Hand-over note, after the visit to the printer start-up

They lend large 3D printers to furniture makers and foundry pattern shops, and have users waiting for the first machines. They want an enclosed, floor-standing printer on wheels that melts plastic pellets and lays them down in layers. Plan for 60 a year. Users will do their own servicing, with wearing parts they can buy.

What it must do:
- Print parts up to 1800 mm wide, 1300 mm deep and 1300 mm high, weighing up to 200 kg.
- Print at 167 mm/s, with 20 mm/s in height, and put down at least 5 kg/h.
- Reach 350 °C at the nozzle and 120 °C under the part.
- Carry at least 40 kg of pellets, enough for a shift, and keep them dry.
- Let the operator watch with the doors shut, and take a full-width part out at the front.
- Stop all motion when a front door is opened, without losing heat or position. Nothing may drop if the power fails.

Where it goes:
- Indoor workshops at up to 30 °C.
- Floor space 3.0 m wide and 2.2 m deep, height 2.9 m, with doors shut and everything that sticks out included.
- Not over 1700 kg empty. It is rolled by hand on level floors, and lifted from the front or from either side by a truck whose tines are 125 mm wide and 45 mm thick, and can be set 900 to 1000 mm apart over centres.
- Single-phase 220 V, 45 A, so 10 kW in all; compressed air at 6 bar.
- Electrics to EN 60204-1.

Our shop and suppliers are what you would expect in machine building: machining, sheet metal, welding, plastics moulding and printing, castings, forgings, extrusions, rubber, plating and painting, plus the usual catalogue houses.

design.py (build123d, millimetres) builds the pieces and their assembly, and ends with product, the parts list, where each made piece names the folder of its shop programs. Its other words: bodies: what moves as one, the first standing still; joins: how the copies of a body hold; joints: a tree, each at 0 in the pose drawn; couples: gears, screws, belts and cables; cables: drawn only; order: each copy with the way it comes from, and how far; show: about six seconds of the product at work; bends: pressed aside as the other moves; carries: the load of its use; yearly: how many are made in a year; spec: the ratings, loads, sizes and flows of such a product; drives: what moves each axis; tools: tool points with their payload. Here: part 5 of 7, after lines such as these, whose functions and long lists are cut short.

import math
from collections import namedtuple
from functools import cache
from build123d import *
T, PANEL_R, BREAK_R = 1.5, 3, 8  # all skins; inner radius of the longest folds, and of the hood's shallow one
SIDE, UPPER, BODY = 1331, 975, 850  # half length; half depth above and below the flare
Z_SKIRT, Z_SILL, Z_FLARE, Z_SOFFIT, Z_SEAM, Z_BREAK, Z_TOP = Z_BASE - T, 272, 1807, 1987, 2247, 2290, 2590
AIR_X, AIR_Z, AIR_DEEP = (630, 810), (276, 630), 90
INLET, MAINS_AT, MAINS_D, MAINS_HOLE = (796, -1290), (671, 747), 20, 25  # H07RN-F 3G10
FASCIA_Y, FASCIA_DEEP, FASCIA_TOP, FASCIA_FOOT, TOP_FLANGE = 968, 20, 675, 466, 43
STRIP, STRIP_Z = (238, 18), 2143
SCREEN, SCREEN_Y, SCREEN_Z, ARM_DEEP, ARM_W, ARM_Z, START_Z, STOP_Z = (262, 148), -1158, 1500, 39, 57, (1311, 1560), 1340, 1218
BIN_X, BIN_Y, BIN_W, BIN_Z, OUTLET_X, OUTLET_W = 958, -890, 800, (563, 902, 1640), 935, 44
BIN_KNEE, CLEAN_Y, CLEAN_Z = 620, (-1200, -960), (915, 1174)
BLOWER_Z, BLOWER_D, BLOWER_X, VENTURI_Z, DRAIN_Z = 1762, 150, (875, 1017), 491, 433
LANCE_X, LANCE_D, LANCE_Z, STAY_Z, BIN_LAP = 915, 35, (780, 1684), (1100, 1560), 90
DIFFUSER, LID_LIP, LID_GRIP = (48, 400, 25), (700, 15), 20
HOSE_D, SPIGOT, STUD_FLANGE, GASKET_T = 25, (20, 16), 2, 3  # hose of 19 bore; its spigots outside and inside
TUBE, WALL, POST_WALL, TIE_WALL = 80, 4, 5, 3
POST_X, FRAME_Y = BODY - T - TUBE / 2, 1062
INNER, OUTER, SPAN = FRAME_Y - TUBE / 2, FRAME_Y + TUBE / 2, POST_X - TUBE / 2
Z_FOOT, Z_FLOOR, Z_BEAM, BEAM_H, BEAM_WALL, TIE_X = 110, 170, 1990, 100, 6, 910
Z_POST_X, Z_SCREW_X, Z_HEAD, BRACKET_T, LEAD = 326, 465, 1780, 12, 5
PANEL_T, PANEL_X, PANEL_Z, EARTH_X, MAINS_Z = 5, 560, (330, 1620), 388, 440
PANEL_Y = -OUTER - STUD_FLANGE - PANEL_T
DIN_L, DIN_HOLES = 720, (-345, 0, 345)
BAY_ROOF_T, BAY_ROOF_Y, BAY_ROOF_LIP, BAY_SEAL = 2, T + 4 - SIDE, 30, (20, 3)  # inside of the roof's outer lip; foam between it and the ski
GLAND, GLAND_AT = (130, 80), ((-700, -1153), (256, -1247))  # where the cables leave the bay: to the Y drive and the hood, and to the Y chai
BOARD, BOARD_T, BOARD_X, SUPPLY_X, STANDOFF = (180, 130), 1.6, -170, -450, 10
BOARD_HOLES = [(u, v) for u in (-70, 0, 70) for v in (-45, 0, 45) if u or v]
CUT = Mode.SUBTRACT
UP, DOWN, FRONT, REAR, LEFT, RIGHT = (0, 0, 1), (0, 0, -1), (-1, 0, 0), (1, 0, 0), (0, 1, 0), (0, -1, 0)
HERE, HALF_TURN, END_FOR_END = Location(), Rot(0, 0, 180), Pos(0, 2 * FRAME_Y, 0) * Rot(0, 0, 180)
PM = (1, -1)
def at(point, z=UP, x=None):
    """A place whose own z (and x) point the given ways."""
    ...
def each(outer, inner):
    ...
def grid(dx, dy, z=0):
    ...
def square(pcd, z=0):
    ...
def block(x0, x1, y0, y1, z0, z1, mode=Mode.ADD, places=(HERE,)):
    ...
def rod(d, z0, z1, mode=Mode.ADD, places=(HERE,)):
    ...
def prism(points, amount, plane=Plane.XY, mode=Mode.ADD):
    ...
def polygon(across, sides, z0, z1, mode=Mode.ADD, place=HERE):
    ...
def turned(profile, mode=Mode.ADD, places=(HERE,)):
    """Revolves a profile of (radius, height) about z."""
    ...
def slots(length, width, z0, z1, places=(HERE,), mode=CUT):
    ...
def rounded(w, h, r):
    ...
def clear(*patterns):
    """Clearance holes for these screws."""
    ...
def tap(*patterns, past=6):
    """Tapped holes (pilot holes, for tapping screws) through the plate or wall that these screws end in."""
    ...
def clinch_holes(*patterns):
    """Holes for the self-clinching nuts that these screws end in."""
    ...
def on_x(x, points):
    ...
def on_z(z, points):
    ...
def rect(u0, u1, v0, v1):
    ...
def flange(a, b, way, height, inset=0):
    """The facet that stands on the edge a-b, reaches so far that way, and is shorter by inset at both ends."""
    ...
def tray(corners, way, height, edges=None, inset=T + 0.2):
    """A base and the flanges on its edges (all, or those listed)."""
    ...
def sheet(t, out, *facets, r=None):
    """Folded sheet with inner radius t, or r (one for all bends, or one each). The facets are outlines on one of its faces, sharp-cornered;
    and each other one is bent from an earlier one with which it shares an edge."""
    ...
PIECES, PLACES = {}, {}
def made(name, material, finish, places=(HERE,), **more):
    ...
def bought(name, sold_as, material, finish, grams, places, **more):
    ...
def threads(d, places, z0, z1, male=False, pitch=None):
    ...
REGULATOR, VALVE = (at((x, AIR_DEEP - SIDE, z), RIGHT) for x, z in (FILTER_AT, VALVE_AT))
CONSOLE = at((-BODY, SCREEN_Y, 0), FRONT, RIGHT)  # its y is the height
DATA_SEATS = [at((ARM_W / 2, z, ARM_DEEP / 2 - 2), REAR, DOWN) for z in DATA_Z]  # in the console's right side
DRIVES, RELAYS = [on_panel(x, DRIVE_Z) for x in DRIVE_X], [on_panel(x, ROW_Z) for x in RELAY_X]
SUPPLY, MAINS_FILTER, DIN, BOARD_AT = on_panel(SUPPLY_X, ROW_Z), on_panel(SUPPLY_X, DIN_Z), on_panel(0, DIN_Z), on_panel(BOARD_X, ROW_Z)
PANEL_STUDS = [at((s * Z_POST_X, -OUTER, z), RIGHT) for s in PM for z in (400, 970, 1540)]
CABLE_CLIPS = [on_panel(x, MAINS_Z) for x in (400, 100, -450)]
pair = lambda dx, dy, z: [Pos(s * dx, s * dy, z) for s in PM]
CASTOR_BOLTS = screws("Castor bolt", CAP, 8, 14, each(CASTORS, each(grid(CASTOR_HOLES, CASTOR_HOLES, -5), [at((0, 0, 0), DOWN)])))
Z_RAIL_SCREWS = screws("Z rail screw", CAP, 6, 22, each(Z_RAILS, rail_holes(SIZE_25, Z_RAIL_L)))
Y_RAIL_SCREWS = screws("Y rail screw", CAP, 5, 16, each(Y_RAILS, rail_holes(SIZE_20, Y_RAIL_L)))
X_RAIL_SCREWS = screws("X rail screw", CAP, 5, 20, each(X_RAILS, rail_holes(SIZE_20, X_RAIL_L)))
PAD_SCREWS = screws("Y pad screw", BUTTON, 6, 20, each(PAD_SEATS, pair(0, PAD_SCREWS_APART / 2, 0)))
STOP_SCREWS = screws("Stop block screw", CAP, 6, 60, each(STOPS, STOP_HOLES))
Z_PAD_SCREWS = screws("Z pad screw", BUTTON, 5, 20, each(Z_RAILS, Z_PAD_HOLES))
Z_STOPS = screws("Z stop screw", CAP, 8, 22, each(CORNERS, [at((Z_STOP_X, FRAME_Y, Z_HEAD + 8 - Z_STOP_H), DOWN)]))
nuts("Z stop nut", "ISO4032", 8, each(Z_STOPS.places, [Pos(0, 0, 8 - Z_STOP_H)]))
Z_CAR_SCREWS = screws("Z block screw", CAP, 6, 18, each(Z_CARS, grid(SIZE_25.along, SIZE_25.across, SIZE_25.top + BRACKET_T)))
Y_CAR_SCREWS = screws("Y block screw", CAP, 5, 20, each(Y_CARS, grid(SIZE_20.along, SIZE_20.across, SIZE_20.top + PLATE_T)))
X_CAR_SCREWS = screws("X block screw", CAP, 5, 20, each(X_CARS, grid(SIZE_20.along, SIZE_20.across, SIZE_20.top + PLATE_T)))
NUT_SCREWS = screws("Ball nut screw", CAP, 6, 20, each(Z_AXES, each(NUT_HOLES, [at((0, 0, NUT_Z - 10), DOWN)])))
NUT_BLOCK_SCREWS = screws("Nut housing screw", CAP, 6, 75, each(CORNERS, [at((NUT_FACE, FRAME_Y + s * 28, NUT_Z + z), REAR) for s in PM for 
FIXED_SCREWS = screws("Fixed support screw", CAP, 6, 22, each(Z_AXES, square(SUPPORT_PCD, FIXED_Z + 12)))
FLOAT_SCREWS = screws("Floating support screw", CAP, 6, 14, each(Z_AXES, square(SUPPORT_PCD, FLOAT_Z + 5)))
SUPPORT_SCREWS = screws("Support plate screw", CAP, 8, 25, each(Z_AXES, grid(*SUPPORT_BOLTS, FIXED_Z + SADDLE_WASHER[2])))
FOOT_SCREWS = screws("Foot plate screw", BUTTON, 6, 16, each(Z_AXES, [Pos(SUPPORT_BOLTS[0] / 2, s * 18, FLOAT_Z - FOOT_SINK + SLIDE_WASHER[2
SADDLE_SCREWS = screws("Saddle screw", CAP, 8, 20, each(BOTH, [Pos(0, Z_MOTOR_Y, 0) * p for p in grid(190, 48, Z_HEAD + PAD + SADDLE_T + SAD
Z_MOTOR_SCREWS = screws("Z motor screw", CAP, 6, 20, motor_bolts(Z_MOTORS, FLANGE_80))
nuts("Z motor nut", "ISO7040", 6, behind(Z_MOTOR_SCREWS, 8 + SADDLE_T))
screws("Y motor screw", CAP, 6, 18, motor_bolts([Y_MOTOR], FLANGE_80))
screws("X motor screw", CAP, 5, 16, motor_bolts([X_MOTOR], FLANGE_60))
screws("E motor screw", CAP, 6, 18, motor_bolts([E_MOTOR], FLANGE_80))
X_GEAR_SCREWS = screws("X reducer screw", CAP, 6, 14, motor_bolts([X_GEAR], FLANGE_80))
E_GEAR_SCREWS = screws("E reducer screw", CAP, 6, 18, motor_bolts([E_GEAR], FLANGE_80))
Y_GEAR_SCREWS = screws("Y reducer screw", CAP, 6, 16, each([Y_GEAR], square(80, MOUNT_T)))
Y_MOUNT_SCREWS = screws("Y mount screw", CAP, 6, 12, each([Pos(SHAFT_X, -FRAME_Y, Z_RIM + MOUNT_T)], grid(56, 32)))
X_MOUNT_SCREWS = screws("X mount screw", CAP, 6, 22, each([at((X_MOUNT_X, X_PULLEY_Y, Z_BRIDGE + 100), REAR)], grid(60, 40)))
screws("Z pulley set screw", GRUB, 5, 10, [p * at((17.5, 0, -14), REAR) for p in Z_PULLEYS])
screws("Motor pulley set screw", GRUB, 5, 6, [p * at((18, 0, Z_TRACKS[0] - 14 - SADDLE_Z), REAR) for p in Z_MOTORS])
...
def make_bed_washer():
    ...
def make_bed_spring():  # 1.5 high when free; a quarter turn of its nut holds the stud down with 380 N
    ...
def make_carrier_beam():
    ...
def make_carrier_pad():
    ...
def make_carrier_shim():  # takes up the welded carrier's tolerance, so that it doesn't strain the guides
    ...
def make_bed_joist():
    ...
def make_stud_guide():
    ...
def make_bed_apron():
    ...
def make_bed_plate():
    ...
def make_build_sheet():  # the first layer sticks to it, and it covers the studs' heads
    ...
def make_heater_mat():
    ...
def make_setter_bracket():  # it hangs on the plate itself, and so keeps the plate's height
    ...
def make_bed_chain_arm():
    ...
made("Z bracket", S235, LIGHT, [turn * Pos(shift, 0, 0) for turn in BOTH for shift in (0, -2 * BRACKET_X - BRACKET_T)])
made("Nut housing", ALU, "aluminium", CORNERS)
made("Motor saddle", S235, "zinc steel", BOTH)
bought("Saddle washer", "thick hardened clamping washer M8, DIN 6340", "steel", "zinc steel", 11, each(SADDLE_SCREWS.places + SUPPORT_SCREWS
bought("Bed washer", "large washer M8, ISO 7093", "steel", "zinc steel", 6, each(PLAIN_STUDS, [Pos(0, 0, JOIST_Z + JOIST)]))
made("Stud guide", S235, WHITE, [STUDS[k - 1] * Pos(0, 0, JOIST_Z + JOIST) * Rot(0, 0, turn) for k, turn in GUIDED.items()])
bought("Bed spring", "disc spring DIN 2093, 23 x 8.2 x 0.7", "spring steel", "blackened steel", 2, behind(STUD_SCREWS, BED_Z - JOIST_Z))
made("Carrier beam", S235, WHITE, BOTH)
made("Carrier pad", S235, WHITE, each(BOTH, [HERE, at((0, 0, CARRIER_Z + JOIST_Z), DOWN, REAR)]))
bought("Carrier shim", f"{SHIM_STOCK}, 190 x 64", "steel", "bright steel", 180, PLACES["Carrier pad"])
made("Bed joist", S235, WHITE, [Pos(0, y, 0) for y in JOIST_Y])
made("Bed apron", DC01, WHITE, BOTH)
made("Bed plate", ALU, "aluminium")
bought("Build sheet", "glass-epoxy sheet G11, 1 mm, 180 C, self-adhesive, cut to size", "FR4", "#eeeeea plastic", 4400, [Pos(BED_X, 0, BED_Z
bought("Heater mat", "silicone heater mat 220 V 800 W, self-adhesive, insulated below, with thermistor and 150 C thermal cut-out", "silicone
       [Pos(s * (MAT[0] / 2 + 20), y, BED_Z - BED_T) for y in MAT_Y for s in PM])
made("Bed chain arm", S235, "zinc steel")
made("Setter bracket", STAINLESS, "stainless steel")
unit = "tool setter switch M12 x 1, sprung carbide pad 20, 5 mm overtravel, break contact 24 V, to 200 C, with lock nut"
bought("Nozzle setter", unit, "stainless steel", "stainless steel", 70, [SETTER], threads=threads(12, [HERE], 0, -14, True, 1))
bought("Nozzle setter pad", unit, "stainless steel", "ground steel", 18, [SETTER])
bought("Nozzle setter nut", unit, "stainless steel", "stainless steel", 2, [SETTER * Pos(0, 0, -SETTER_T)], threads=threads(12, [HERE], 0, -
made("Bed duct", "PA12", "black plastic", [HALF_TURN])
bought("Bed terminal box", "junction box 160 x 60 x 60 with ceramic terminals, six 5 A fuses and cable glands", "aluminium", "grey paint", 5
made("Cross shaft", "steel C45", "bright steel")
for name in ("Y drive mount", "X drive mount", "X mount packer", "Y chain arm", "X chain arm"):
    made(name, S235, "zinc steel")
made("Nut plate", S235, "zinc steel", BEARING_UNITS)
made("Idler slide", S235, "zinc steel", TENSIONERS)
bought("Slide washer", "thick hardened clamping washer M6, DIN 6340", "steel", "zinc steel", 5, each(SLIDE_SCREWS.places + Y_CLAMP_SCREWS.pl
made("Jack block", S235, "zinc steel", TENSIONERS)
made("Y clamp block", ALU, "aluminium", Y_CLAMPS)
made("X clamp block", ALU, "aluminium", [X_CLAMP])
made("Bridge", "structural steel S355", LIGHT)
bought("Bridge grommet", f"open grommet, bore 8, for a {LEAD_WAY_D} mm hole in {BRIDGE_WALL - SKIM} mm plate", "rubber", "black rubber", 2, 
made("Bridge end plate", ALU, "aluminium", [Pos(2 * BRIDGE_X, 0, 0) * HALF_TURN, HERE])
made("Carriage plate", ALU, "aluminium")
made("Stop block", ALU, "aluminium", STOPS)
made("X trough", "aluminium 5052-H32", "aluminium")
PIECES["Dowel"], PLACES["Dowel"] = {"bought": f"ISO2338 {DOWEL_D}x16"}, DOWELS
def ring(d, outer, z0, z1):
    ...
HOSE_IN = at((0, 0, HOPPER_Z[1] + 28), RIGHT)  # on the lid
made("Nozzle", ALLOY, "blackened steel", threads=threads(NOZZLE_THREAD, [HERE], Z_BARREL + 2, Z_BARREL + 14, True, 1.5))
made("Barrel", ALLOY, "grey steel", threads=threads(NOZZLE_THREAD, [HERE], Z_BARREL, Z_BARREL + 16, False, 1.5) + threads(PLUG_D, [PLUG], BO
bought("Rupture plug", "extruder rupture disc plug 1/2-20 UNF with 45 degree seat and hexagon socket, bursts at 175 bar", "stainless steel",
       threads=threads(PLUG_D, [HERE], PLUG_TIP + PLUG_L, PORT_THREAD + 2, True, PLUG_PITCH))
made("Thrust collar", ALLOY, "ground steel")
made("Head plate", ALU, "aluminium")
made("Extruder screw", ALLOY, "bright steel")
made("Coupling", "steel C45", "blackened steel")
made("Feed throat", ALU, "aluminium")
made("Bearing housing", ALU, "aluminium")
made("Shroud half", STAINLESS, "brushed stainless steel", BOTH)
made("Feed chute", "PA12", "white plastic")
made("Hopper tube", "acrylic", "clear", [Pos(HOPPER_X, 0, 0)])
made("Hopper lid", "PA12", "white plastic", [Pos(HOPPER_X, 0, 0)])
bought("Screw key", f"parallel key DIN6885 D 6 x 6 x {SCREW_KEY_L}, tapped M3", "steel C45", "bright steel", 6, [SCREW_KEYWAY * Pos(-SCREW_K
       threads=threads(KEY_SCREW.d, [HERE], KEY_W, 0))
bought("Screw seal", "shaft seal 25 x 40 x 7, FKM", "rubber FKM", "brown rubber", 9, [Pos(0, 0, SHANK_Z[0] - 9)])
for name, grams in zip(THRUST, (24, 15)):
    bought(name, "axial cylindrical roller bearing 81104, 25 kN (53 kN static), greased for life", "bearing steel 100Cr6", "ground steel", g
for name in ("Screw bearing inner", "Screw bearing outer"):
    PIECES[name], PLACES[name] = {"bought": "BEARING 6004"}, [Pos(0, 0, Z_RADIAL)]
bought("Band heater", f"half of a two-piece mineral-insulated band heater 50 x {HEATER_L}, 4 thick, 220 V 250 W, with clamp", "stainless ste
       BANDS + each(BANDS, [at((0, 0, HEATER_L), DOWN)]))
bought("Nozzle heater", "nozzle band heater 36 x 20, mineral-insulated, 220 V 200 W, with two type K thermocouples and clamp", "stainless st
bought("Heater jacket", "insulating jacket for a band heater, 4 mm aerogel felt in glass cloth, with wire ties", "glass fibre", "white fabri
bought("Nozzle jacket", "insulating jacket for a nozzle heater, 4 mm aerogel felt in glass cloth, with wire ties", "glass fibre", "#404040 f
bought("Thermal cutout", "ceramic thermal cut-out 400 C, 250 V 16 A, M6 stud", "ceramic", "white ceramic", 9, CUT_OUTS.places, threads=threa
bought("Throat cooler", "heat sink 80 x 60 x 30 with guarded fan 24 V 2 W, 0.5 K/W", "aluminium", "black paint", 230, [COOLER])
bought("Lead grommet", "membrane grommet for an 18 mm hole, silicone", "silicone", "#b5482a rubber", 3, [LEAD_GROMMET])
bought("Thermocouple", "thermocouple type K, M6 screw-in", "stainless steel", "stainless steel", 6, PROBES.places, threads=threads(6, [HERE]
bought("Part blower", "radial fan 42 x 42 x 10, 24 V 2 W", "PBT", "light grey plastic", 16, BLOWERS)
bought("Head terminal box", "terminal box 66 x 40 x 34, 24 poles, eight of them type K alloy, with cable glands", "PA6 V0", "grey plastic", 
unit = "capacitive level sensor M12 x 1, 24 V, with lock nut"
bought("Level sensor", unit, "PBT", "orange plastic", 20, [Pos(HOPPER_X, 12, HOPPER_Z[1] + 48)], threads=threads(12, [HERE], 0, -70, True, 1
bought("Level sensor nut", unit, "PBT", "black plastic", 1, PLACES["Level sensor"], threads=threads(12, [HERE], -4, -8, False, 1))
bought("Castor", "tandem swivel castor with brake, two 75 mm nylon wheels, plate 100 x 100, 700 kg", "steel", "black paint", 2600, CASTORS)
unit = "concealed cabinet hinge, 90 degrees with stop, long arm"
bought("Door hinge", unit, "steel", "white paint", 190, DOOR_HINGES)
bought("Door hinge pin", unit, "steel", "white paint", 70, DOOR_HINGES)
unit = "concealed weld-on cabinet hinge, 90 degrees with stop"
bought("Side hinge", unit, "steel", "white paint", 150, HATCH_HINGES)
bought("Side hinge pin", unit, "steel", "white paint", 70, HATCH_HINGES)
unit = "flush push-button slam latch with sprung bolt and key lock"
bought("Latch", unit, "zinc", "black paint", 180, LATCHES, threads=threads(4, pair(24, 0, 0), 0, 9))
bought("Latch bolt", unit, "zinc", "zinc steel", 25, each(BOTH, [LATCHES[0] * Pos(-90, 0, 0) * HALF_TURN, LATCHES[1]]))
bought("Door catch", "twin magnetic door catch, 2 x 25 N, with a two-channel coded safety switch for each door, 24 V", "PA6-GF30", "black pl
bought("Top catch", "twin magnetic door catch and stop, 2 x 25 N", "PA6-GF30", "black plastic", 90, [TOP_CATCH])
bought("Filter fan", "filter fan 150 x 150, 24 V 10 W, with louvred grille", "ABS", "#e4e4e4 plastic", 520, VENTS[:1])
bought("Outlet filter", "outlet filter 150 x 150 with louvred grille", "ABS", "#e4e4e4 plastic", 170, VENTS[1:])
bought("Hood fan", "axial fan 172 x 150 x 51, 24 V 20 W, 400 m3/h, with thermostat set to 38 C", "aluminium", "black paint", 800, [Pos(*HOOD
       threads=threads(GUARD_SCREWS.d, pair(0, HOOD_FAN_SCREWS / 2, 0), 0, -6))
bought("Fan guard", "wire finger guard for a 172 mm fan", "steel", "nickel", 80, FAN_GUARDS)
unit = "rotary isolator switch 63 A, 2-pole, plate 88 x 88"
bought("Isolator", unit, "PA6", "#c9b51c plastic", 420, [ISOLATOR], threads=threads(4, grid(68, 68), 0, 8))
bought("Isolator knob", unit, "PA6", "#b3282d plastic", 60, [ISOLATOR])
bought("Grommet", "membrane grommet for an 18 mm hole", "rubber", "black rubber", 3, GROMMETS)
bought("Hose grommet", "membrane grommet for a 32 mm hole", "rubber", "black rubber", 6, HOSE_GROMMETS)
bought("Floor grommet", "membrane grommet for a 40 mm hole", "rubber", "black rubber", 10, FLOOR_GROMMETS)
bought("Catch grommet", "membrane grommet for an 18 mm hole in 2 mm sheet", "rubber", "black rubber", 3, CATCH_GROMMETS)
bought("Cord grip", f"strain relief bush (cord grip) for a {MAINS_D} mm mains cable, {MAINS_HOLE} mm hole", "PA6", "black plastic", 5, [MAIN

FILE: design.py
unit = "air filter-regulator G1/4, 1 MPa, with dial"
bought("Filter regulator", unit, "aluminium", "#2a2a2a paint", 330, [REGULATOR], threads=threads(4, pair(12, 0, 0), 0, 8))
bought("Gauge dial", unit, "aluminium", "#cfd8f2 paint", 5, [REGULATOR])
bought("Air valve", "solenoid valve 2/2, G1/4, 24 V 5 W, with plug and push-in fittings", "aluminium", "#3a3a3a paint", 210, [VALVE], threads=threads(4, pair(9, 0, 0), 0, 8))
unit = "push-in bulkhead elbow for 6 mm air tube, M14 x 1"
bought("Air inlet", unit, "brass", "#1f3fc0 plastic", 45, [Pos(*INLET, 0)], threads=threads(14, [HERE], AIR_Z[0] - 2 * T, AIR_Z[0] + 9, True, 1))
bought("Air inlet nut", unit, "brass", "nickel", 6, [Pos(*INLET, AIR_Z[0])], threads=threads(14, [HERE], 0, 5, False, 1))
made("Console arm", "PA12", "black plastic", [CONSOLE])
unit = "touchscreen computer 10.1 inch, 24 V 15 W, with SD, USB and Wi-Fi"
bought("Touchscreen", unit, "ABS", "black plastic", 750, [CONSOLE * Pos(0, SCREEN_Z, ARM_DEEP)], threads=threads(4, grid(30, 60), 0, 8))
bought("Display", unit, "glass", "#e8eef4 plastic", 80, PLACES["Touchscreen"])
bought("Data socket", "USB panel socket, snap-in, for a 20 x 24 hole, with lead", "PA6", "light grey plastic", 20, each([CONSOLE], DATA_SEATS))
unit = "metal push button 19 mm, two make contacts, 24 V"
bought("Power button", unit, "stainless steel", "stainless steel", 25, [CONSOLE * Pos(0, START_Z, ARM_DEEP)], threads=threads(19, [HERE], 0, -26, True, 1))
bought("Power button nut", unit, "brass", "nickel", 4, [CONSOLE * Pos(0, START_Z, ARM_DEEP - 4)], threads=threads(19, [HERE], 0, -3, False, 1))
unit = "latching mushroom stop button for a 22 mm hole, two break contacts, 24 V"
bought("Stop button", unit, "PA6", "yellow plastic", 45, [CONSOLE * Pos(0, STOP_Z, 0)], threads=threads(22, [HERE], 0, -14, True, 1))
bought("Stop button head", unit, "PA6", "#e0242c plastic", 15, PLACES["Stop button"])
bought("Stop button nut", unit, "PA6", "black plastic", 3, [CONSOLE * Pos(0, STOP_Z, -T)], threads=threads(22, [HERE], 0, -3, False, 1))
bought("Status strip", "LED light bar 24 V 5 W with diffuser, self-adhesive", "PC", "#30f010 plastic", 70, [at((FASCIA_DEEP - UPPER, 0, STRIP_Z), FRONT)])


# ======================================================================== pellet bin and dryer
BIN_EDGE = (BIN_Y - BIN_W / 2, BIN_Y + BIN_W / 2)
OUTLET_BACK = OUTLET_X - OUTLET_W / 2
CLEAN_STUDS = [at((BIN_X, y, z), REAR) for y in CLEAN_Y for z in CLEAN_Z]
CLEAN_DOOR = at((BIN_X, sum(CLEAN_Y) / 2, sum(CLEAN_Z) / 2), REAR)
CLEAN_SIZE = (CLEAN_Y[1] - CLEAN_Y[0], CLEAN_Z[1] - CLEAN_Z[0])
VENTURI = [(0, DRAIN_Z - 16), (16.6, DRAIN_Z - 16), (16.6, DRAIN_Z - 4), (15, DRAIN_Z - 4), (15, DRAIN_Z), (20, DRAIN_Z), (20, BIN_Z[0] - 11), (33, BIN_Z[0] - 11), (33, BIN_Z[0] - 6), (0, BIN_Z[0] - 6)]
VENTURI_BORE, G1_PITCH = 22, 2.309


def funnel_y(z):
    """Half the bin's width at this height."""
    return OUTLET_W / 2 + (BIN_W - OUTLET_W) / 2 * (z - BIN_Z[0]) / (BIN_Z[1] - BIN_Z[0])


def make_bin_shell():
    low, knee, top = BIN_Z
    point = lambda s, x, z: (x, BIN_Y + s * funnel_y(min(z, knee)), z)
    with BuildPart() as p:
        back = BODY + T
        sheet(T, REAR, [point(s, BIN_X, z) for s, z in ((1, low), (1, knee), (1, top), (-1, top), (-1, knee), (-1, low))],
              *[[point(s, BIN_X, knee + 2), point(s, BIN_X, top), point(s, back, top), point(s, back, knee + 2)] for s in PM],
              *[[point(s, BIN_X, low), point(s, BIN_X, knee - 1.5), point(s, back, knee - 1.5), point(s, back, BIN_KNEE + 1.7), point(s, OUTLET_BACK + T, low + 1.7), point(s, OUTLET_BACK + T, low)] for s in PM])
        extrude(CLEAN_DOOR * rounded(CLEAN_SIZE[0] - 40, CLEAN_SIZE[1] - 40, 10), amount=2, dir=FRONT, mode=CUT)
    return p.part


def make_bin_back():
    low, knee, top = BIN_Z
    with BuildPart() as p:
        right, left, w = *BIN_EDGE, funnel_y(BIN_KNEE)
        face = [(BIN_Y - w, BIN_KNEE), (BIN_Y + w, BIN_KNEE), (left, knee), (left + BIN_LAP, knee), (left + BIN_LAP, top), (-FRAME_Y + 30, top), (-FRAME_Y + 30, 1712), (-FRAME_Y - 30, 1712),
                (-FRAME_Y - 30, top), (right, top), (right, knee), (-FRAME_Y - 30, low + (FRAME_Y + 30 + BIN_Y - OUTLET_W / 2) * (knee - low) * 2 / (BIN_W - OUTLET_W)), (-FRAME_Y - 30, 635), (BIN_Y - w - 30, 635)]
        sheet(T, FRONT, on_x(BODY, face), [(BODY, BIN_Y - w, BIN_KNEE), (BODY, BIN_Y + w, BIN_KNEE), (OUTLET_BACK, BIN_Y + OUTLET_W / 2, low), (OUTLET_BACK, BIN_Y - OUTLET_W / 2, low)])
        clear(BIN_BOLTS, BIN_SCREWS)
    return p.part


def make_bin_outlet():
    with BuildPart() as p:
        rod(68, BIN_Z[0] - 6, BIN_Z[0], places=[Pos(OUTLET_X, BIN_Y, 0)])
        rod(32, 0, BIN_Z[0], CUT, [Pos(OUTLET_X, BIN_Y, 0)])
        tap(VENTURI_SCREWS)
    return p.part


def make_bin_lid():
    with BuildPart() as p:
        facets = tray(on_z(BIN_Z[2] + T, rect(BODY + 2, BIN_X + 3, BIN_EDGE[0] - 3, BIN_EDGE[1] + 3)), DOWN, 20, (0, 1, 2), 4)
        sheet(T, UP, *facets, flange(*facets[1][2:], RIGHT, LID_GRIP), flange(*facets[3][2:], LEFT, LID_GRIP))
        slots(2 * (LANCE_X - BODY) + LANCE_D + 2, LANCE_D + 2, 0, 2 * BIN_Z[2], [Pos(BODY, BIN_Y, 0)])
    return p.part


def make_lid_lip():  # hangs inside the bin's wall, so that the lid can't slide off
    with BuildPart() as p:
        block(BIN_X - T - 4, BIN_X - T - 1, BIN_Y - LID_LIP[0] / 2, BIN_Y + LID_LIP[0] / 2, BIN_Z[2] - LID_LIP[1], BIN_Z[2])
    return p.part


def make_dryer_lance():  # takes the hot air down to the funnel
    return ring(LANCE_D - 2 * T, LANCE_D, *LANCE_Z)


def make_air_diffuser():
    w, length, h = DIFFUSER
    with BuildPart() as p:
        sheet(T, UP, *tray(on_z(LANCE_Z[0], rect(-w / 2, w / 2, -length / 2, length / 2)), DOWN, h, (1, 3), 0))
        rod(LANCE_D - 2 * T, LANCE_Z[0] - T, LANCE_Z[0], CUT)
    return p.part


def make_lance_stay():  # also ties the bin's two walls
    with BuildPart() as p:
        block(BODY + T, BIN_X - T, -26, 26, 0, 3)
        rod(LANCE_D + 0.2, 0, 3, CUT, [Pos(LANCE_X, 0, 0)])
    return p.part

def make_door_gasket():  # the door seats on the studs' flanges, and squeezes it from 3 to 2
    with BuildPart() as p:
        w, h = CLEAN_SIZE
        extrude(rounded(w - 16, h - 16, 22), amount=GASKET_T, dir=UP)
        extrude(rounded(w - 38, h - 38, 11), amount=GASKET_T, dir=UP, mode=CUT)
    return p.part


def make_cleaning_door():
    with BuildPart() as p:
        extrude(rounded(CLEAN_SIZE[0] + 30, CLEAN_SIZE[1] + 30, 10), amount=3, dir=UP)
        rod(9.5, 0, 3, CUT, grid(*CLEAN_SIZE))
    return p.part


def make_door_stud():
    return weld_stud(20)


def make_star_knob():
    with BuildPart() as p:
        turned([(0, 0), (13, 0), (13, 12), (36, 18), (40, 24), (40, 34), (35, 39), (0, 39)])
        rod(18, 0, 40, CUT, [Rot(0, 0, 360 / 7 * k) * Pos(42, 0, 0) for k in range(7)])
        rod(8, 0, 22, CUT)
    return p.part


def make_venturi():  # the jet blows across the falling pellets into the hose
    with BuildPart() as p:
        turned(VENTURI)
        rod(VENTURI_BORE, 0, BIN_Z[0], CUT)
        rod(20, 0, 22, CUT, [at((0, 0, VENTURI_Z), FRONT)])
        rod(8, 0, 22, CUT, [at((0, 0, VENTURI_Z), REAR)])
        rod(4.5, BIN_Z[0] - 11, BIN_Z[0], CUT, square(54))
    return p.part


def make_hose_nipple():
    with BuildPart() as p:
        turned([(8, 12), (10, 12), (SPIGOT[0] / 2, 52), (SPIGOT[0] / 2 - 0.7, 56), (8, 56)])
        polygon(27, 6, 20, 28)
        rod(SPIGOT[1], 0, 60, CUT)
    return p.part


def make_hose_cuff():
    with BuildPart() as p:
        rod(HOSE_D + 2, 0, 36)
        rod(HOSE_D + 3.5, 6, 15)  # the clamp's band and worm
        block(-9, 9, 12, 21, 5, 16)
        rod(SPIGOT[0] - 1, 0, 36, CUT)
    return p.part


def make_air_jet():
    with BuildPart() as p:
        turned([(0, 4), (2.5, 4), (2.5, 11), (4, 11), (4, 20), (6, 20), (6, 33), (0, 33)])
        rod(12, 0, 18, places=[at((0, 0, 27), LEFT)])
        rod(2, 0, 27, CUT)
    return p.part


def make_drain_valve():
    with BuildPart() as p:
        turned([(0, -92), (22, -92), (22, -70), (27, -66), (27, -22), (21, -18), (0, -18)])
        polygon(40, 8, -18, 0)
        rod(26, 0, 36, places=[at((0, 0, -44), REAR)])
        rod(33.2, -17, 0, CUT)
        rod(25, -92, -66, CUT)
        rod(10.1, 15, 36, CUT, [at((0, 0, -44), REAR)])
    return p.part


def make_drain_valve_lever():
    with BuildPart() as p:
        rod(10, 15.5, 44, places=[at((0, 0, -44), REAR)])
        prism([(36.5, -32), (40.5, -32), (40.5, -58), (59, -84), (59, -147), (54, -147), (54, -86), (36.5, -60)], 18, Plane.XZ.offset(-9))
    return p.part


def make_dryer():
    with BuildPart() as p:
        r, (x0, x1) = BLOWER_D / 2, BLOWER_X
        turned([(0, x0), (r, x0), (r, x1 - 14), (r - 4, x1 - 6), (r - 14, x1 - 2), (0, x1)], places=[at((0, BIN_Y, BLOWER_Z), REAR)])
        for s in PM:
            block(x0 + 8, 935, BIN_Y + s * (r - 8), BIN_Y + s * r, BLOWER_Z - 10, BLOWER_Z + 26)
        rod(LANCE_D - 4, LANCE_Z[1] - 15, BLOWER_Z, places=[Pos(LANCE_X, BIN_Y, 0)])  # its spout plugs into the lance
        tap(DRYER_SCREWS, past=2)
    return p.part


def make_dryer_bracket():
    with BuildPart() as p:
        y, z = BLOWER_D / 2 + 3, BLOWER_Z + 8
        sheet(3, FRONT, *tray(on_x(BODY, rect(BIN_Y - y, BIN_Y + y, z - 20, z + 20)), REAR, 88, (1, 3), 0))
        clear(DRYER_BOLTS, DRYER_SCREWS)
    return p.part


for name in ("Bin shell", "Bin back", "Bin lid", "Lid lip"):
    made(name, STAINLESS, WHITE)
made("Bin outlet", STAINLESS, WHITE)
made("Cleaning door", STAINLESS, WHITE, [CLEAN_DOOR * Pos(0, 0, STUD_FLANGE)])
made("Dryer lance", STAINLESS, WHITE, [Pos(LANCE_X, BIN_Y, 0)])

made("Air diffuser", STAINLESS, WHITE, PLACES["Dryer lance"])
made("Lance stay", STAINLESS, WHITE, [Pos(0, BIN_Y, z) for z in STAY_Z])
bought("Door gasket", "silicone foam gasket 3 mm, self-adhesive, cut to size", "foam", "white foam", 10, [CLEAN_DOOR])
OUTLET = Pos(OUTLET_X, BIN_Y, 0)
made("Venturi", ALU, "aluminium", [OUTLET], threads=threads(33.2, [HERE], DRAIN_Z - 16, DRAIN_Z - 4, True, G1_PITCH))
made("Dryer bracket", S235, WHITE)
bought("Door stud", "large-flange weld stud M8 x 20, stainless", "stainless steel", "stainless steel", 9, CLEAN_STUDS, threads=threads(8, [HERE], STUD_FLANGE, 20, True))
bought("Star knob", "star knob 80, M8 threaded bush", "PA6", "#3a3a3a plastic", 90, each(CLEAN_STUDS, [Pos(0, 0, STUD_FLANGE + 3)]), threads=threads(8, [HERE], 0, 22))
bought("Hose nipple", "hose fitting M20 x 1.5 for 19 mm pellet hose", "stainless steel", "stainless steel", 70, [OUTLET * at((0, 0, VENTURI_Z), FRONT)], threads=threads(20, [HERE], 20, 12, True, 1.5))
bought("Hose cuff", "end cuff for 19 mm pellet hose, polyurethane, with worm-drive clamp", "rubber", "#b8c4cc plastic", 25,
       [PLACES["Hose nipple"][0] * Pos(0, 0, 29), PLACES["Hopper lid"][0] * HOSE_IN * Pos(0, 0, 35)])
bought("Air jet", "air jet 2 mm with push-in elbow, M8", "brass", "nickel", 25, [OUTLET * at((0, 0, VENTURI_Z), REAR, RIGHT) * Rot(0, 0, -90)], threads=threads(8, [HERE], 20, 11, True))
unit = "ball valve G1, female, lever, DN 25"
bought("Drain valve", unit, "brass", "#2a2a2a paint", 520, [OUTLET * Pos(0, 0, DRAIN_Z)], threads=threads(33.2, [HERE], 0, -17, False, G1_PITCH))
bought("Drain valve lever", unit, "steel", "#c8323a paint", 90, PLACES["Drain valve"])
bought("Dryer", "hot-air blower 220 V 1000 W, 900 L/min, 1 kPa, with thermostat and thermal fuse", "steel", "#303030 paint", 3200, [HERE], threads=threads(5, DRYER_SCREWS.places, -3, -12))


# ======================================================================== electrical bay
def make_backplate():
    with BuildPart() as p:
        block(-PANEL_X, PANEL_X, PANEL_Y, PANEL_Y + PANEL_T, *PANEL_Z)
        rod(9.5, 0, 2 * PANEL_T, CUT, PANEL_STUDS)
        tap(GEAR_SCREWS, DIN_SCREWS, CLIP_SCREWS, EARTH_BOLTS, STANDOFFS)
    return p.part


def make_bay_roof():  # shuts the bay off from the hood and from the flared corners, and carries the Y chain
    x, y, tab = BODY - T - 0.5, -OUTER - 0.5, SPAN - 2
    half = [(x, BAY_ROOF_Y), (x, y), (tab, y), (tab, -INNER - 12)]
    with BuildPart() as p:
        sheet(BAY_ROOF_T, UP, on_z(Z_BEAM, half + [(-u, v) for u, v in half[::-1]]), flange((-x, BAY_ROOF_Y, Z_BEAM), (x, BAY_ROOF_Y, Z_BEAM), UP, BAY_ROOF_LIP, 5),
              *[flange((s * x, BAY_ROOF_Y + 3, Z_BEAM), (s * x, y, Z_BEAM), DOWN, Z_BEAM - Z_FLARE + 7) for s in PM])
        for place in PLACES["Roof gland"]:
            extrude(place * rounded(*GLAND, 10), amount=BAY_ROOF_T, dir=DOWN, mode=CUT)
        clear(BAY_ROOF_SCREWS)
        clinch_holes(CHAIN_SCREWS)
    return p.part


def make_roof_gland():
    w, h = GLAND
    with BuildPart() as p:
        for lap, z, t in ((2, 0, 2), (0, -BAY_ROOF_T, BAY_ROOF_T), (1.5, -BAY_ROOF_T - 2, 2)):
            extrude(Pos(0, 0, z) * rounded(w + 2 * lap, h + 2 * lap, 10 + lap), amount=t, dir=UP)
    return p.part


def make_bay_seal():  # the skin squeezes it from 3 to 2
    with BuildPart() as p:
        y, top = BAY_ROOF_Y - BAY_ROOF_T, Z_BEAM + BAY_ROOF_LIP - 2
        block(8 - BODY, BODY - 8, y - BAY_SEAL[1], y, top - BAY_SEAL[0], top)
    return p.part


def make_backplate_stud():
    return weld_stud(16)


def make_cable_clip():
    with BuildPart() as p:
        axis = at((-6, 0, MAINS_D / 2 + 1), REAR)
        rod(MAINS_D + 1.9, 0, 12, places=[axis])
        block(-6, 6, -MAINS_D / 2 - 15, 0, 0, 2)
        rod(MAINS_D, 0, 12, CUT, [axis])
        rod(4.5, 0, 2, CUT, [Pos(0, -MAINS_D / 2 - 9, 0)])
    return p.part


def case(w, h, deep, holes):
    """A unit on the backplate, with a lug above and below."""
    block(-w / 2, w / 2, -h / 2, h / 2, 0, deep)
    block(-12, 12, -holes - 7, holes + 7, 0, 3)
    rod(4.5, 0, 3, CUT, pair(0, holes, 0))


def make_servo_drive():
    with BuildPart() as p:
        case(52, 168, 140, 92)
        block(14, 26, -84, 84, 0, 4, CUT, [Pos(0, 0, 10 + 9 * k) for k in range(10)])  # fins
        for y0, y1 in ((-76, -44), (-38, -6), (2, 40), (46, 62)):  # mains, motor and brake, control, encoder plugs
            block(-18, 2, y0, y1, 140, 152)
        block(8, 20, 2, 22, 140, 152)  # safe torque off
    return p.part


def make_heater_relay():
    with BuildPart() as p:
        case(50, 78, 50, 46)
        block(-2, 2, -39, 39, 8, 44, CUT, [Pos(8 * k, 0, 0) for k in range(-2, 3)])
        block(-22, 22, -29, 29, 50, 76)
    return p.part


def make_power_supply():
    with BuildPart() as p:
        case(115, 215, 30, 115)
        block(-45, 45, -108, -92, 16, 30, CUT)
        block(-35, 35, -2, 2, 27, 30, CUT, [Pos(0, 9 * k, 0) for k in range(-5, 10)])
    return p.part


def make_mains_filter():
    with BuildPart() as p:
        case(90, 120, 60, 82)
        block(-25, 25, -72, 72, 14, 40)
    return p.part


def make_mounting_rail():
    with BuildPart() as p:
        half = [(13.5, 0), (13.5, 6.5), (17.5, 6.5), (17.5, 7.5), (12.5, 7.5), (12.5, 1)]
        prism(half + [(-y, z) for y, z in half[::-1]], DIN_L, Plane.YZ.offset(-DIN_L / 2))
        rod(4.5, 0, 1, CUT, [Pos(x, 0, 0) for x in DIN_HOLES])
    return p.part


def rail_device(w, h, deep, poles):
    with BuildPart() as p:
        block(-w / 2, w / 2, -h / 2, h / 2, 3, deep - 18)
        block(-w / 2, w / 2, -22, 22, deep - 18, deep)
        block(-w, w, -17.5, 17.5, 6.5, 7.5, CUT)  # it clips on a 35 mm rail, EN 60715
        block(-w, w, -15.5, 15.5, 0, 7.5, CUT)
        rod(5, deep - 24, deep, CUT, [Pos((k + 0.5) * w / poles - w / 2, s * (h / 2 - 9), 0) for k in range(poles) for s in PM])
    return p.part


def make_breaker():
    return rail_device(72, 86, 76, 4)


def make_contactor():
    return rail_device(76, 122, 116, 4)


def make_safety_relay():
    return rail_device(23, 100, 112, 3)


def make_door_relay():
    return make_safety_relay()


def make_temperature_limiter():
    return make_safety_relay()


def make_brake_relays():
    return rail_device(34, 86, 76, 4)


def make_fuse_terminals():
    return rail_device(24, 66, 54, 4)


def make_branch_breakers():
    return rail_device(144, 86, 76, 8)


def make_control_breaker():
    return rail_device(18, 86, 76, 1)


def make_terminal_row():
    return rail_device(100, 66, 54, 10)


def make_earth_lug():
    with BuildPart() as p:
        slots(28, 11, 0, 1, [Pos(8.5, 0, 0)], Mode.ADD)
        rod(5.3, 0, 1, CUT)
    return p.part


def make_earth_stud():
    with BuildPart() as p:
        rod(16, 0, 2)
        rod(6, 0, 15)
        slots(44, 11, 2, 4, mode=Mode.ADD)
        polygon(10, 6, 4, 9)
    return p.part


def make_control_board():
    with BuildPart() as p:
        block(-BOARD[0] / 2, BOARD[0] / 2, -BOARD[1] / 2, BOARD[1] / 2, 0, BOARD_T)
        rod(3.2, 0, BOARD_T, CUT, [Pos(*p) for p in BOARD_HOLES])
    return p.part


def make_standoff():
    with BuildPart() as p:
        polygon(5.5, 6, 0, STANDOFF)
        rod(3, -6, 0)
        rod(3, 2, STANDOFF, CUT)
    return p.part


BRAKE_DX = (-9, 9)  # the right and the left relay on their base
DIN_X = {"Brake relays": -303, "Fuse terminals": -272, "Control breaker": -248, "Breaker": -200, "Contactor": -110, "Safety relay": -45, "Door relay": -20,
         "Branch breakers": 65, "Terminal row": 195, "Temperature limiter": 262}
made("Bay roof", "aluminium 5052-H32", "aluminium")
bought("Roof gland", "membrane cable entry grommet for a 130 x 80 cut-out in 2 mm sheet, slit for made-up leads", "rubber", "black rubber", 60, [Pos(x, y, Z_BEAM) for x, y in GLAND_AT])
bought("Bay seal", "foam sealing tape 20 x 3, EPDM, self-adhesive", "foam", "black foam", 15, [HERE])
made("Backplate", "aluminium 5052-H32", "aluminium")
bought("Backplate stud", "large-flange weld stud M8 x 16", "steel", "zinc steel", 8, PANEL_STUDS, threads=threads(8, [HERE], STUD_FLANGE, 16, True))
bought("Cable clip", f"P-clip for a {MAINS_D} mm cable", "PA6", "black plastic", 2, CABLE_CLIPS)
made("Control board", "FR4", "green", [BOARD_AT * Pos(0, 0, STANDOFF)])
bought("Servo drive", "AC servo drive 220 V, to 1 kW, 6 A (18 A peak), step and direction input, servo-on input, alarm contact, two-channel safe torque off, output for a brake relay", "PC-ABS V0", "dark grey plastic", 1000, DRIVES)
bought("Heater relay", "solid state relay 40 A on a heat sink, control 3 to 32 V DC", "aluminium", "black plastic", 330, RELAYS)
bought("Power supply", "enclosed power supply 220 V to 24 V 350 W, 14.6 A", "aluminium", "aluminium", 760, [SUPPLY])
bought("Mains filter", "mains filter 250 V 63 A", "steel", "zinc steel", 950, [MAINS_FILTER])
bought("Mounting rail", "top-hat rail 35 x 7.5, EN 60715", "steel", "zinc steel", 245, [DIN])
for name, unit, finish, grams in (("Breaker", "circuit breaker 50 A with 30 mA residual-current trip, 2-pole", "white plastic", 420), ("Contactor", "contactor 65 A, 24 V coil, with mirror contact", "grey plastic", 900),
                                  *[(name, "two-channel safety relay 24 V with monitored manual reset", "yellow plastic", 200) for name in ("Safety relay", "Door relay")],
                                  ("Control breaker", "circuit breaker (fuse) 6 A", "white plastic", 110),
                                  ("Brake relays", "two plug-in relays 24 V on one base, contacts 6 A DC, each with coil diode and varistor for a brake", "grey plastic", 120),
                                  ("Fuse terminals", "four fuse terminals 24 V: 1 A for each brake, 2 A and 0.5 A", "grey plastic", 70),
                                  ("Temperature limiter", "safety temperature limiter EN 14597, type K, 24 V, latching at 380 C and on a broken sensor", "grey plastic", 160),
                                  ("Branch breakers", "eight circuit breakers (fuses): six of 10 A, 25 A and 6 A", "white plastic", 880),
                                  ("Terminal row", "terminal blocks 10 mm2 with earth terminals", "grey plastic", 250)):
    bought(name, unit + ", with clip for 35 mm rail", "PA6 V0", finish, grams, [DIN * Pos(DIN_X[name], 0, 0)])
bought("Earth lug", "ring terminal M5 for an earth wire", "copper", "tin", 2, EARTH_LUGS)
QUARTERS = ((1, 1), (-1, 1), (-1, -1), (1, -1))
EARTH_STUDS = {  # four of each; paint is kept off them
    "post": [at((i * Z_POST_X, j * OUTER, 1680), (0, j, 0), UP) for i, j in QUARTERS],
    "wall": [at((i * 150, j * (SIDE - T), 1950), (0, -j, 0), (i, 0, 0)) for i, j in QUARTERS],
    "hatch": [at((i * 90, j * (SIDE - T), 1750), (0, -j, 0), UP) for i, j in QUARTERS],
    "tie": [at((i * (TIE_X - TUBE / 2), j * 870, Z_BEAM + 20), (-i, 0, 0), (0, j, 0)) for i, j in QUARTERS],
    "end": [at((i * (BODY - T), j * 945, 1915), (-i, 0, 0), UP) for i, j in QUARTERS],  # rear panels and front doors
    "liner": [at((i * 690, j * INNER, 1700), (0, j, 0), (-i, 0, 0)) for i, j in QUARTERS]}
bought("Earth stud", "earthing weld stud M6 with ring terminals and nut", "steel", "zinc steel", 9, [place for places in EARTH_STUDS.values() for place in places])
bought("Standoff", "hexagon standoff M3 x 10, male and female", "brass", "brass", 2, STANDOFFS.places, threads=threads(3, [HERE], 0, -6, True) + threads(3, [HERE], STANDOFF, 2))


def copies(shape, name):
    return [place * shape for place in PLACES[name]]


if __name__ == "__main__":
    assembly = Compound(children=[
        *copies(make_cap_screw(8, 14), "Castor bolt"),  # Castor bolt
        *copies(make_cap_screw(6, 22), "Z rail screw"),  # Z rail screw
        *copies(make_cap_screw(5, 16), "Y rail screw"),  # Y rail screw
        *copies(make_cap_screw(5, 20), "X rail screw"),  # X rail screw
        *copies(make_button_screw(6, 20), "Y pad screw"),  # Y pad screw
        *copies(make_button_screw(5, 20), "Z pad screw"),  # Z pad screw
        *copies(make_cap_screw(6, 60), "Stop block screw"),  # Stop block screw
        *copies(make_cap_screw(8, 22), "Z stop screw"),  # Z stop screw
        *copies(make_nut(8), "Z stop nut"),  # Z stop nut
        *copies(make_cap_screw(6, 18), "Z block screw"),  # Z block screw
        *copies(make_cap_screw(5, 20), "Y block screw"),  # Y block screw
        *copies(make_cap_screw(5, 20), "X block screw"),  # X block screw
        *copies(make_cap_screw(6, 20), "Ball nut screw"),  # Ball nut screw
        *copies(make_cap_screw(6, 75), "Nut housing screw"),  # Nut housing screw
        *copies(make_cap_screw(6, 22), "Fixed support screw"),  # Fixed support screw
        *copies(make_cap_screw(6, 14), "Floating support screw"),  # Floating support screw
        *copies(make_cap_screw(8, 25), "Support plate screw"),  # Support plate screw
        *copies(make_button_screw(6, 16), "Foot plate screw"),  # Foot plate screw
        *copies(make_cap_screw(8, 20), "Saddle screw"),  # Saddle screw
        *copies(make_cap_screw(6, 20), "Z motor screw"),  # Z motor screw
        *copies(make_insert_nut(6), "Z motor nut"),  # Z motor nut
        *copies(make_cap_screw(6, 18), "Y motor screw"),  # Y motor screw
        *copies(make_cap_screw(5, 16), "X motor screw"),  # X motor screw
        *copies(make_cap_screw(6, 18), "E motor screw"),  # E motor screw
        *copies(make_cap_screw(6, 14), "X reducer screw"),  # X reducer screw
        *copies(make_cap_screw(6, 18), "E reducer screw"),  # E reducer screw
        *copies(make_cap_screw(6, 16), "Y reducer screw"),  # Y reducer screw
        *copies(make_cap_screw(6, 12), "Y mount screw"),  # Y mount screw
        *copies(make_cap_screw(6, 22), "X mount screw"),  # X mount screw
        *copies(make_set_screw(5, 10), "Z pulley set screw"),  # Z pulley set screw
        *copies(make_set_screw(5, 6), "Motor pulley set screw"),  # Motor pulley set screw
        *copies(make_set_screw(6, 8), "Pulley set screw"),  # Pulley set screw
        *copies(make_set_screw(5, 5), "Bearing set screw"),  # Bearing set screw
        *copies(make_cap_screw(10, 30), "Bearing bolt"),  # Bearing bolt
        *copies(make_cap_screw(10, 65), "Idler bolt"),  # Idler bolt
        *copies(make_cap_screw(6, 22), "Slide screw"),  # Slide screw
        *copies(make_cap_screw(6, 20), "Jack block screw"),  # Jack block screw
        *copies(make_set_screw(6, 45), "Jack screw"),  # Jack screw
        *copies(make_nut(6), "Jack nut"),  # Jack nut
        *copies(make_cap_screw(6, 90), "Y clamp screw"),  # Y clamp screw
        *copies(make_cap_screw(6, 60), "X clamp screw"),  # X clamp screw
        *copies(make_cap_screw(6, 22), "Bridge bolt"),  # Bridge bolt
        *copies(make_cap_screw(8, 25), "Carrier bolt"),  # Carrier bolt
        *copies(make_countersunk_screw(8, 90), "Levelling stud"),  # Levelling stud
        *copies(make_nut(8), "Stud lock nut"),  # Stud lock nut
        *copies(make_nut(8), "Levelling nut"),  # Levelling nut
        *copies(make_insert_nut(8), "Stud foot nut"),  # Stud foot nut
        *copies(make_button_screw(4, 8), "Chain screw"),  # Chain screw
        *copies(make_clinch_nut(4), "Chain nut"),  # Chain nut
        *copies(make_button_screw(4, 8), "Chain end screw"),  # Chain end screw
        *copies(make_button_screw(6, 10), "Bay roof screw"),  # Bay roof screw
        *copies(make_button_screw(5, 12), "X trough screw"),  # X trough screw
        *copies(make_cap_screw(5, 16), "Y arm screw"),  # Y arm screw
        *copies(make_cap_screw(5, 16), "X arm screw"),  # X arm screw
        *copies(make_button_screw(4, 8), "Z arm screw"),  # Z arm screw
        *copies(make_button_screw(4, 12), "Bed duct screw"),  # Bed duct screw
        *copies(make_button_screw(5, 10), "Bed box screw"),  # Bed box screw
        *copies(make_button_screw(5, 12), "Sensor bracket screw"),  # Sensor bracket screw
        *copies(make_cap_screw(3, 16), "Home switch screw"),  # Home switch screw
        *copies(make_cap_screw(6, 20), "Home target"),  # Home target
        *copies(make_nut(6), "Target nut"),  # Target nut
        *copies(make_countersunk_screw(6, 25), "Head screw"),  # Head screw
        *copies(make_cap_screw(6, 25), "Head plate screw"),  # Head plate screw
        *copies(make_cap_screw(6, 75), "Throat screw"),  # Throat screw
        *copies(make_cap_screw(6, 25), "Barrel screw"),  # Barrel screw
        *copies(make_set_screw(6, 8), "Coupling set screw"),  # Coupling set screw
        *copies(make_set_screw(6, 12), "Shank set screw"),  # Shank set screw
        *copies(make_button_screw(3, 12), "Key screw"),  # Key screw
        *copies(make_cap_screw(4, 12), "Chute screw"),  # Chute screw
        *copies(make_button_screw(4, 8), "Shroud screw"),  # Shroud screw
        *copies(make_cap_screw(4, 10), "Terminal box screw"),  # Terminal box screw
        *copies(make_cap_screw(4, 10), "Cooler screw"),  # Cooler screw
        *copies(make_button_screw(3, 16), "Blower screw"),  # Blower screw
        *copies(make_clinch_standoff(3, 8), "Blower standoff"),  # Blower standoff
        *copies(make_threaded_rod(5, 180), "Hopper rod"),  # Hopper rod
        *copies(make_knurled_nut(5), "Hopper knob"),  # Hopper knob
        *copies(make_nut(5), "Hopper nut"),  # Hopper nut
        *copies(make_button_screw(4, 6), "Floor screw"),  # Floor screw
        *copies(make_button_screw(4, 6), "Sill screw"),  # Sill screw
        *copies(make_button_screw(4, 10), "Catch screw"),  # Catch screw
        *copies(make_button_screw(4, 8), "Top catch screw"),  # Top catch screw
        *copies(make_clinch_nut(4), "Top catch nut"),  # Top catch nut
        *copies(make_button_screw(4, 8), "Rear panel screw"),  # Rear panel screw
        *copies(make_button_screw(4, 8), "Soffit screw"),  # Soffit screw
        *copies(make_button_screw(4, 8), "Liner screw"),  # Liner screw
        *copies(make_button_screw(5, 8), "Liner post screw"),  # Liner post screw
        *copies(make_cap_screw(5, 12), "Hinge screw"),  # Hinge screw
        *copies(make_button_screw(5, 8), "Skin screw"),  # Skin screw
        *copies(make_button_screw(4, 6), "Seam screw"),  # Seam screw
        *copies(make_cap_screw(6, 12), "Hood bolt"),  # Hood bolt
        *copies(make_button_screw(4, 6), "Hood screw"),  # Hood screw
        *copies(make_button_screw(4, 6), "Inset screw"),  # Inset screw
        *copies(make_button_screw(4, 6), "Roof screw"),  # Roof screw
        *copies(make_button_screw(4, 10), "Fan guard screw"),  # Fan guard screw
        *copies(make_nut(4), "Fan guard nut"),  # Fan guard nut
        *copies(make_cap_screw(6, 12), "Handle screw"),  # Handle screw
        *copies(make_tapping_screw(2.9, 9.5), "Vent screw"),  # Vent screw
        *copies(make_button_screw(4, 8), "Fitting screw"),  # Fitting screw
        *copies(make_tapping_screw(4.2, 13), "Console screw"),  # Console screw
        *copies(make_cap_screw(4, 10), "Screen screw"),  # Screen screw
        *copies(make_cap_screw(5, 10), "Bin bolt"),  # Bin bolt
        *copies(make_button_screw(5, 8), "Bin screw"),  # Bin screw
        *copies(make_clinch_nut(4), "Seam nut"),  # Seam nut
        *copies(make_clinch_nut(4), "Hood nut"),  # Hood nut
        *copies(make_clinch_nut(4), "Inset nut"),  # Inset nut
        *copies(make_clinch_nut(4), "Roof nut"),  # Roof nut
        *copies(make_clinch_nut(5), "Bin nut"),  # Bin nut
        *copies(make_clinch_nut(5), "Skin nut"),  # Skin nut
        *copies(make_clinch_nut(6), "Hood bracket nut"),  # Hood bracket nut
        *copies(make_cap_screw(4, 10), "Venturi screw"),  # Venturi screw
        *copies(make_button_screw(5, 12), "Dryer bracket screw"),  # Dryer bracket screw
        *copies(make_nut(5), "Dryer bracket nut"),  # Dryer bracket nut
        *copies(make_button_screw(5, 10), "Dryer screw"),  # Dryer screw
        *copies(make_nut(8), "Backplate nut"),  # Backplate nut
        *copies(make_button_screw(4, 8), "Cable clip screw"),  # Cable clip screw
        *copies(make_button_screw(4, 8), "Switchgear screw"),  # Switchgear screw
        *copies(make_button_screw(4, 6), "Mounting rail screw"),  # Mounting rail screw
        *copies(make_button_screw(5, 6), "Earth screw"),  # Earth screw
        *copies(make_button_screw(3, 8), "Board screw"),  # Board screw
        *copies(make_corner_post(), "Corner post"),  # Corner post
        *copies(make_chain_post(), "Chain post"),  # Chain post
        *copies(make_bin_post(), "Bin post"),  # Bin post
        *copies(make_left_y_beam(), "Left Y beam"),  # Left Y beam
        *copies(make_right_y_beam(), "Right Y beam"),  # Right Y beam
        *copies(make_base_beam(), "Base beam"),  # Base beam
        *copies(make_side_beam(), "Side beam"),  # Side beam
        *copies(make_tie_beam(), "Tie beam"),  # Tie beam
        *copies(make_z_head_plate(), "Z head plate"),  # Z head plate
        *copies(make_fork_channel(), "Fork channel"),  # Fork channel
        *copies(make_fork_roof(), "Fork roof"),  # Fork roof
        *copies(make_floor_joist(), "Floor joist"),  # Floor joist
        *copies(make_cross_duct(), "Cross duct"),  # Cross duct
        *copies(make_bay_floor(), "Bay floor"),  # Bay floor
        *copies(make_z_post(), "Z post"),  # Z post
        *copies(make_z_switch_post(), "Z switch post"),  # Z switch post
        *copies(make_liner_stay(), "Liner stay"),  # Liner stay
        *copies(make_z_foot_plate(), "Z foot plate"),  # Z foot plate
        *copies(make_support_plate(), "Support plate"),  # Support plate
        *copies(make_switch_holder(), "Switch holder"),  # Switch holder
        *copies(make_hood_bracket(), "Hood bracket"),  # Hood bracket
        *copies(make_z_rail_pad(), "Z rail pad"),  # Z rail pad
        *copies(make_left_y_pad(), "Left Y pad"),  # Left Y pad
        *copies(make_right_y_pad(), "Right Y pad"),  # Right Y pad
        *copies(make_y_pad_shim(), "Y pad shim"),  # Y pad shim
        *copies(make_z_pad_shim(), "Z pad shim"),  # Z pad shim
        *copies(make_support_shim(), "Support shim"),  # Support shim
        *copies(make_fork_pocket(), "Fork pocket"),  # Fork pocket
        *copies(make_castor_plate(), "Castor plate"),  # Castor plate
        *copies(make_button_screw(4, 8), "Latch screw"),  # Latch screw
        *copies(make_right_front_skin(), "Right front skin"),  # Right front skin
        *copies(make_right_rear_skin(), "Right rear skin"),  # Right rear skin
        *copies(make_console_pillar(), "Console pillar"),  # Console pillar
        *copies(make_left_front_pillar(), "Left front pillar"),  # Left front pillar
        *copies(make_left_rear_pillar(), "Left rear pillar"),  # Left rear pillar
        *copies(make_bin_pillar(), "Bin pillar"),  # Bin pillar
        *copies(make_isolator_box(), "Isolator box"),  # Isolator box
        *copies(make_air_box(), "Air box"),  # Air box
        *copies(make_inlet_box(), "Inlet box"),  # Inlet box
        *copies(make_left_rear_panel(), "Left rear panel"),  # Left rear panel
        *copies(make_right_rear_panel(), "Right rear panel"),  # Right rear panel
        *copies(make_fore_side_door(), "Fore side door"),  # Fore side door
        *copies(make_aft_side_door(), "Aft side door"),  # Aft side door
        *copies(make_left_front_skin(), "Left front skin"),  # Left front skin
        *copies(make_left_rear_skin(), "Left rear skin"),  # Left rear skin
        *copies(make_flare_cheek(), "Flare cheek"),  # Flare cheek
        *copies(make_door_stop(), "Door stop"),  # Door stop
        *copies(make_left_door(), "Left door"),  # Left door
        *copies(make_right_door(), "Right door"),  # Right door
        *copies(make_pane(), "Pane"),  # Pane
        *copies(make_setting_block(), "Setting block"),  # Setting block
        *copies(make_handle(), "Handle"),  # Handle
        *copies(make_sill(), "Sill"),  # Sill
        *copies(make_front_fascia(), "Front fascia"),  # Front fascia
        *copies(make_rear_fascia(), "Rear fascia"),  # Rear fascia
        *copies(make_left_fascia_cheek(), "Left fascia cheek"),  # Left fascia cheek
        *copies(make_right_fascia_cheek(), "Right fascia cheek"),  # Right fascia cheek
        *copies(make_hood_end(), "Hood end"),  # Hood end
        *copies(make_hood_recess(), "Hood recess"),  # Hood recess
        *copies(make_hood_side(), "Hood side"),  # Hood side
        *copies(make_inset_ledge(), "Inset ledge"),  # Inset ledge
        *copies(make_roof_panel(), "Roof panel"),  # Roof panel
        *copies(make_roof_rib(), "Roof rib"),  # Roof rib
        *copies(make_blue_inset(), "Blue inset"),  # Blue inset
        *copies(make_upright_rib(), "Upright rib"),  # Upright rib
        *copies(make_inner_rib(), "Inner rib"),  # Inner rib
        *copies(make_outer_rib(), "Outer rib"),  # Outer rib
        *copies(make_floor_panel(), "Floor panel"),  # Floor panel
        *copies(make_middle_liner(), "Middle liner"),  # Middle liner
        *copies(make_upper_liner(), "Upper liner"),  # Upper liner
        *copies(make_end_liner(), "End liner"),  # End liner
        *copies(make_hose_liner(), "Hose liner"),  # Hose liner
        *copies(make_niche_liner(), "Niche liner"),  # Niche liner
        *copies(make_niche(), "Niche"),  # Niche
        *copies(make_column_cover(), "Column cover"),  # Column cover
        *copies(make_tool_rack(), "Tool rack"),  # Tool rack
        *copies(make_fore_slot_brush(), "Fore slot brush"),  # Fore slot brush
        *copies(make_aft_slot_brush(), "Aft slot brush"),  # Aft slot brush
        *copies(make_niche_shelf(), "Niche shelf"),  # Niche shelf
        *copies(make_x_rail(), "X rail"),  # X rail
        *copies(make_x_block(), "X block"),  # X block
        *copies(make_y_rail(), "Y rail"),  # Y rail
        *copies(make_y_block(), "Y block"),  # Y block
        *copies(make_z_rail(), "Z rail"),  # Z rail
        *copies(make_z_block(), "Z block"),  # Z block
        *copies(make_x_motor(), "X motor"),  # X motor
        *copies(make_x_motor_shaft(), "X motor shaft"),  # X motor shaft
        *copies(make_y_motor(), "Y motor"),  # Y motor
        *copies(make_y_motor_shaft(), "Y motor shaft"),  # Y motor shaft
        *copies(make_e_motor(), "E motor"),  # E motor
        *copies(make_e_motor_shaft(), "E motor shaft"),  # E motor shaft
        *copies(make_z_motor(), "Z motor"),  # Z motor
        *copies(make_z_motor_shaft(), "Z motor shaft"),  # Z motor shaft
        *copies(make_x_reducer(), "X reducer"),  # X reducer
        *copies(make_x_reducer_input(), "X reducer input"),  # X reducer input
        *copies(make_x_reducer_output(), "X reducer output"),  # X reducer output
        *copies(make_e_reducer(), "E reducer"),  # E reducer
        *copies(make_e_reducer_input(), "E reducer input"),  # E reducer input
        *copies(make_e_reducer_output(), "E reducer output"),  # E reducer output
        *copies(make_y_reducer(), "Y reducer"),  # Y reducer
        *copies(make_y_reducer_input(), "Y reducer input"),  # Y reducer input
        *copies(make_y_reducer_output(), "Y reducer output"),  # Y reducer output
        *copies(make_drive_pulley(), "Drive pulley"),  # Drive pulley
        *copies(make_z_pulley(), "Z pulley"),  # Z pulley
        *copies(make_z_motor_pulley(), "Z motor pulley"),  # Z motor pulley
        *copies(make_idler(), "Idler"),  # Idler
        *copies(make_idler_axle(), "Idler axle"),  # Idler axle
        *copies(make_x_belt(), "X belt"),  # X belt
        *copies(make_y_belt(), "Y belt"),  # Y belt
        *copies(make_z_belt(), "Z belt"),  # Z belt
        *copies(make_belt_clamp_plate(), "Belt clamp plate"),  # Belt clamp plate
        *copies(make_ball_screw(), "Ball screw"),  # Ball screw
        *copies(make_ball_nut(), "Ball nut"),  # Ball nut
        *copies(make_fixed_support(), "Fixed support"),  # Fixed support
        *copies(make_fixed_support_sleeve(), "Fixed support sleeve"),  # Fixed support sleeve
        *copies(make_floating_support(), "Floating support"),  # Floating support
        *copies(make_floating_support_ring(), "Floating support ring"),  # Floating support ring
        *copies(make_flange_bearing(), "Flange bearing"),  # Flange bearing
        *copies(make_flange_bearing_ring(), "Flange bearing ring"),  # Flange bearing ring
        *copies(make_buffer(), "Buffer"),  # Buffer
        *copies(make_z_buffer(), "Z buffer"),  # Z buffer
        *copies(make_home_switch(), "Home switch"),  # Home switch
        *copies(make_shaft_key(), "Shaft key"),  # Shaft key
        *copies(make_y_chain(), "Y chain"),  # Y chain
        *copies(make_y_chain_end(), "Y chain end"),  # Y chain end
        *copies(make_x_chain(), "X chain"),  # X chain
        *copies(make_x_chain_end(), "X chain end"),  # X chain end
        *copies(make_bed_chain(), "Bed chain"),  # Bed chain
        *copies(make_bed_chain_end(), "Bed chain end"),  # Bed chain end
        *copies(make_z_bracket(), "Z bracket"),  # Z bracket
        *copies(make_nut_housing(), "Nut housing"),  # Nut housing
        *copies(make_motor_saddle(), "Motor saddle"),  # Motor saddle
        *copies(make_saddle_washer(), "Saddle washer"),  # Saddle washer
        *copies(make_bed_washer(), "Bed washer"),  # Bed washer
        *copies(make_stud_guide(), "Stud guide"),  # Stud guide
        *copies(make_bed_spring(), "Bed spring"),  # Bed spring
        *copies(make_carrier_beam(), "Carrier beam"),  # Carrier beam
        *copies(make_carrier_pad(), "Carrier pad"),  # Carrier pad
        *copies(make_carrier_shim(), "Carrier shim"),  # Carrier shim
        *copies(make_bed_joist(), "Bed joist"),  # Bed joist
        *copies(make_bed_apron(), "Bed apron"),  # Bed apron
        *copies(make_bed_plate(), "Bed plate"),  # Bed plate
        *copies(make_build_sheet(), "Build sheet"),  # Build sheet
        *copies(make_heater_mat(), "Heater mat"),  # Heater mat
        *copies(make_bed_chain_arm(), "Bed chain arm"),  # Bed chain arm
        *copies(make_setter_bracket(), "Setter bracket"),  # Setter bracket
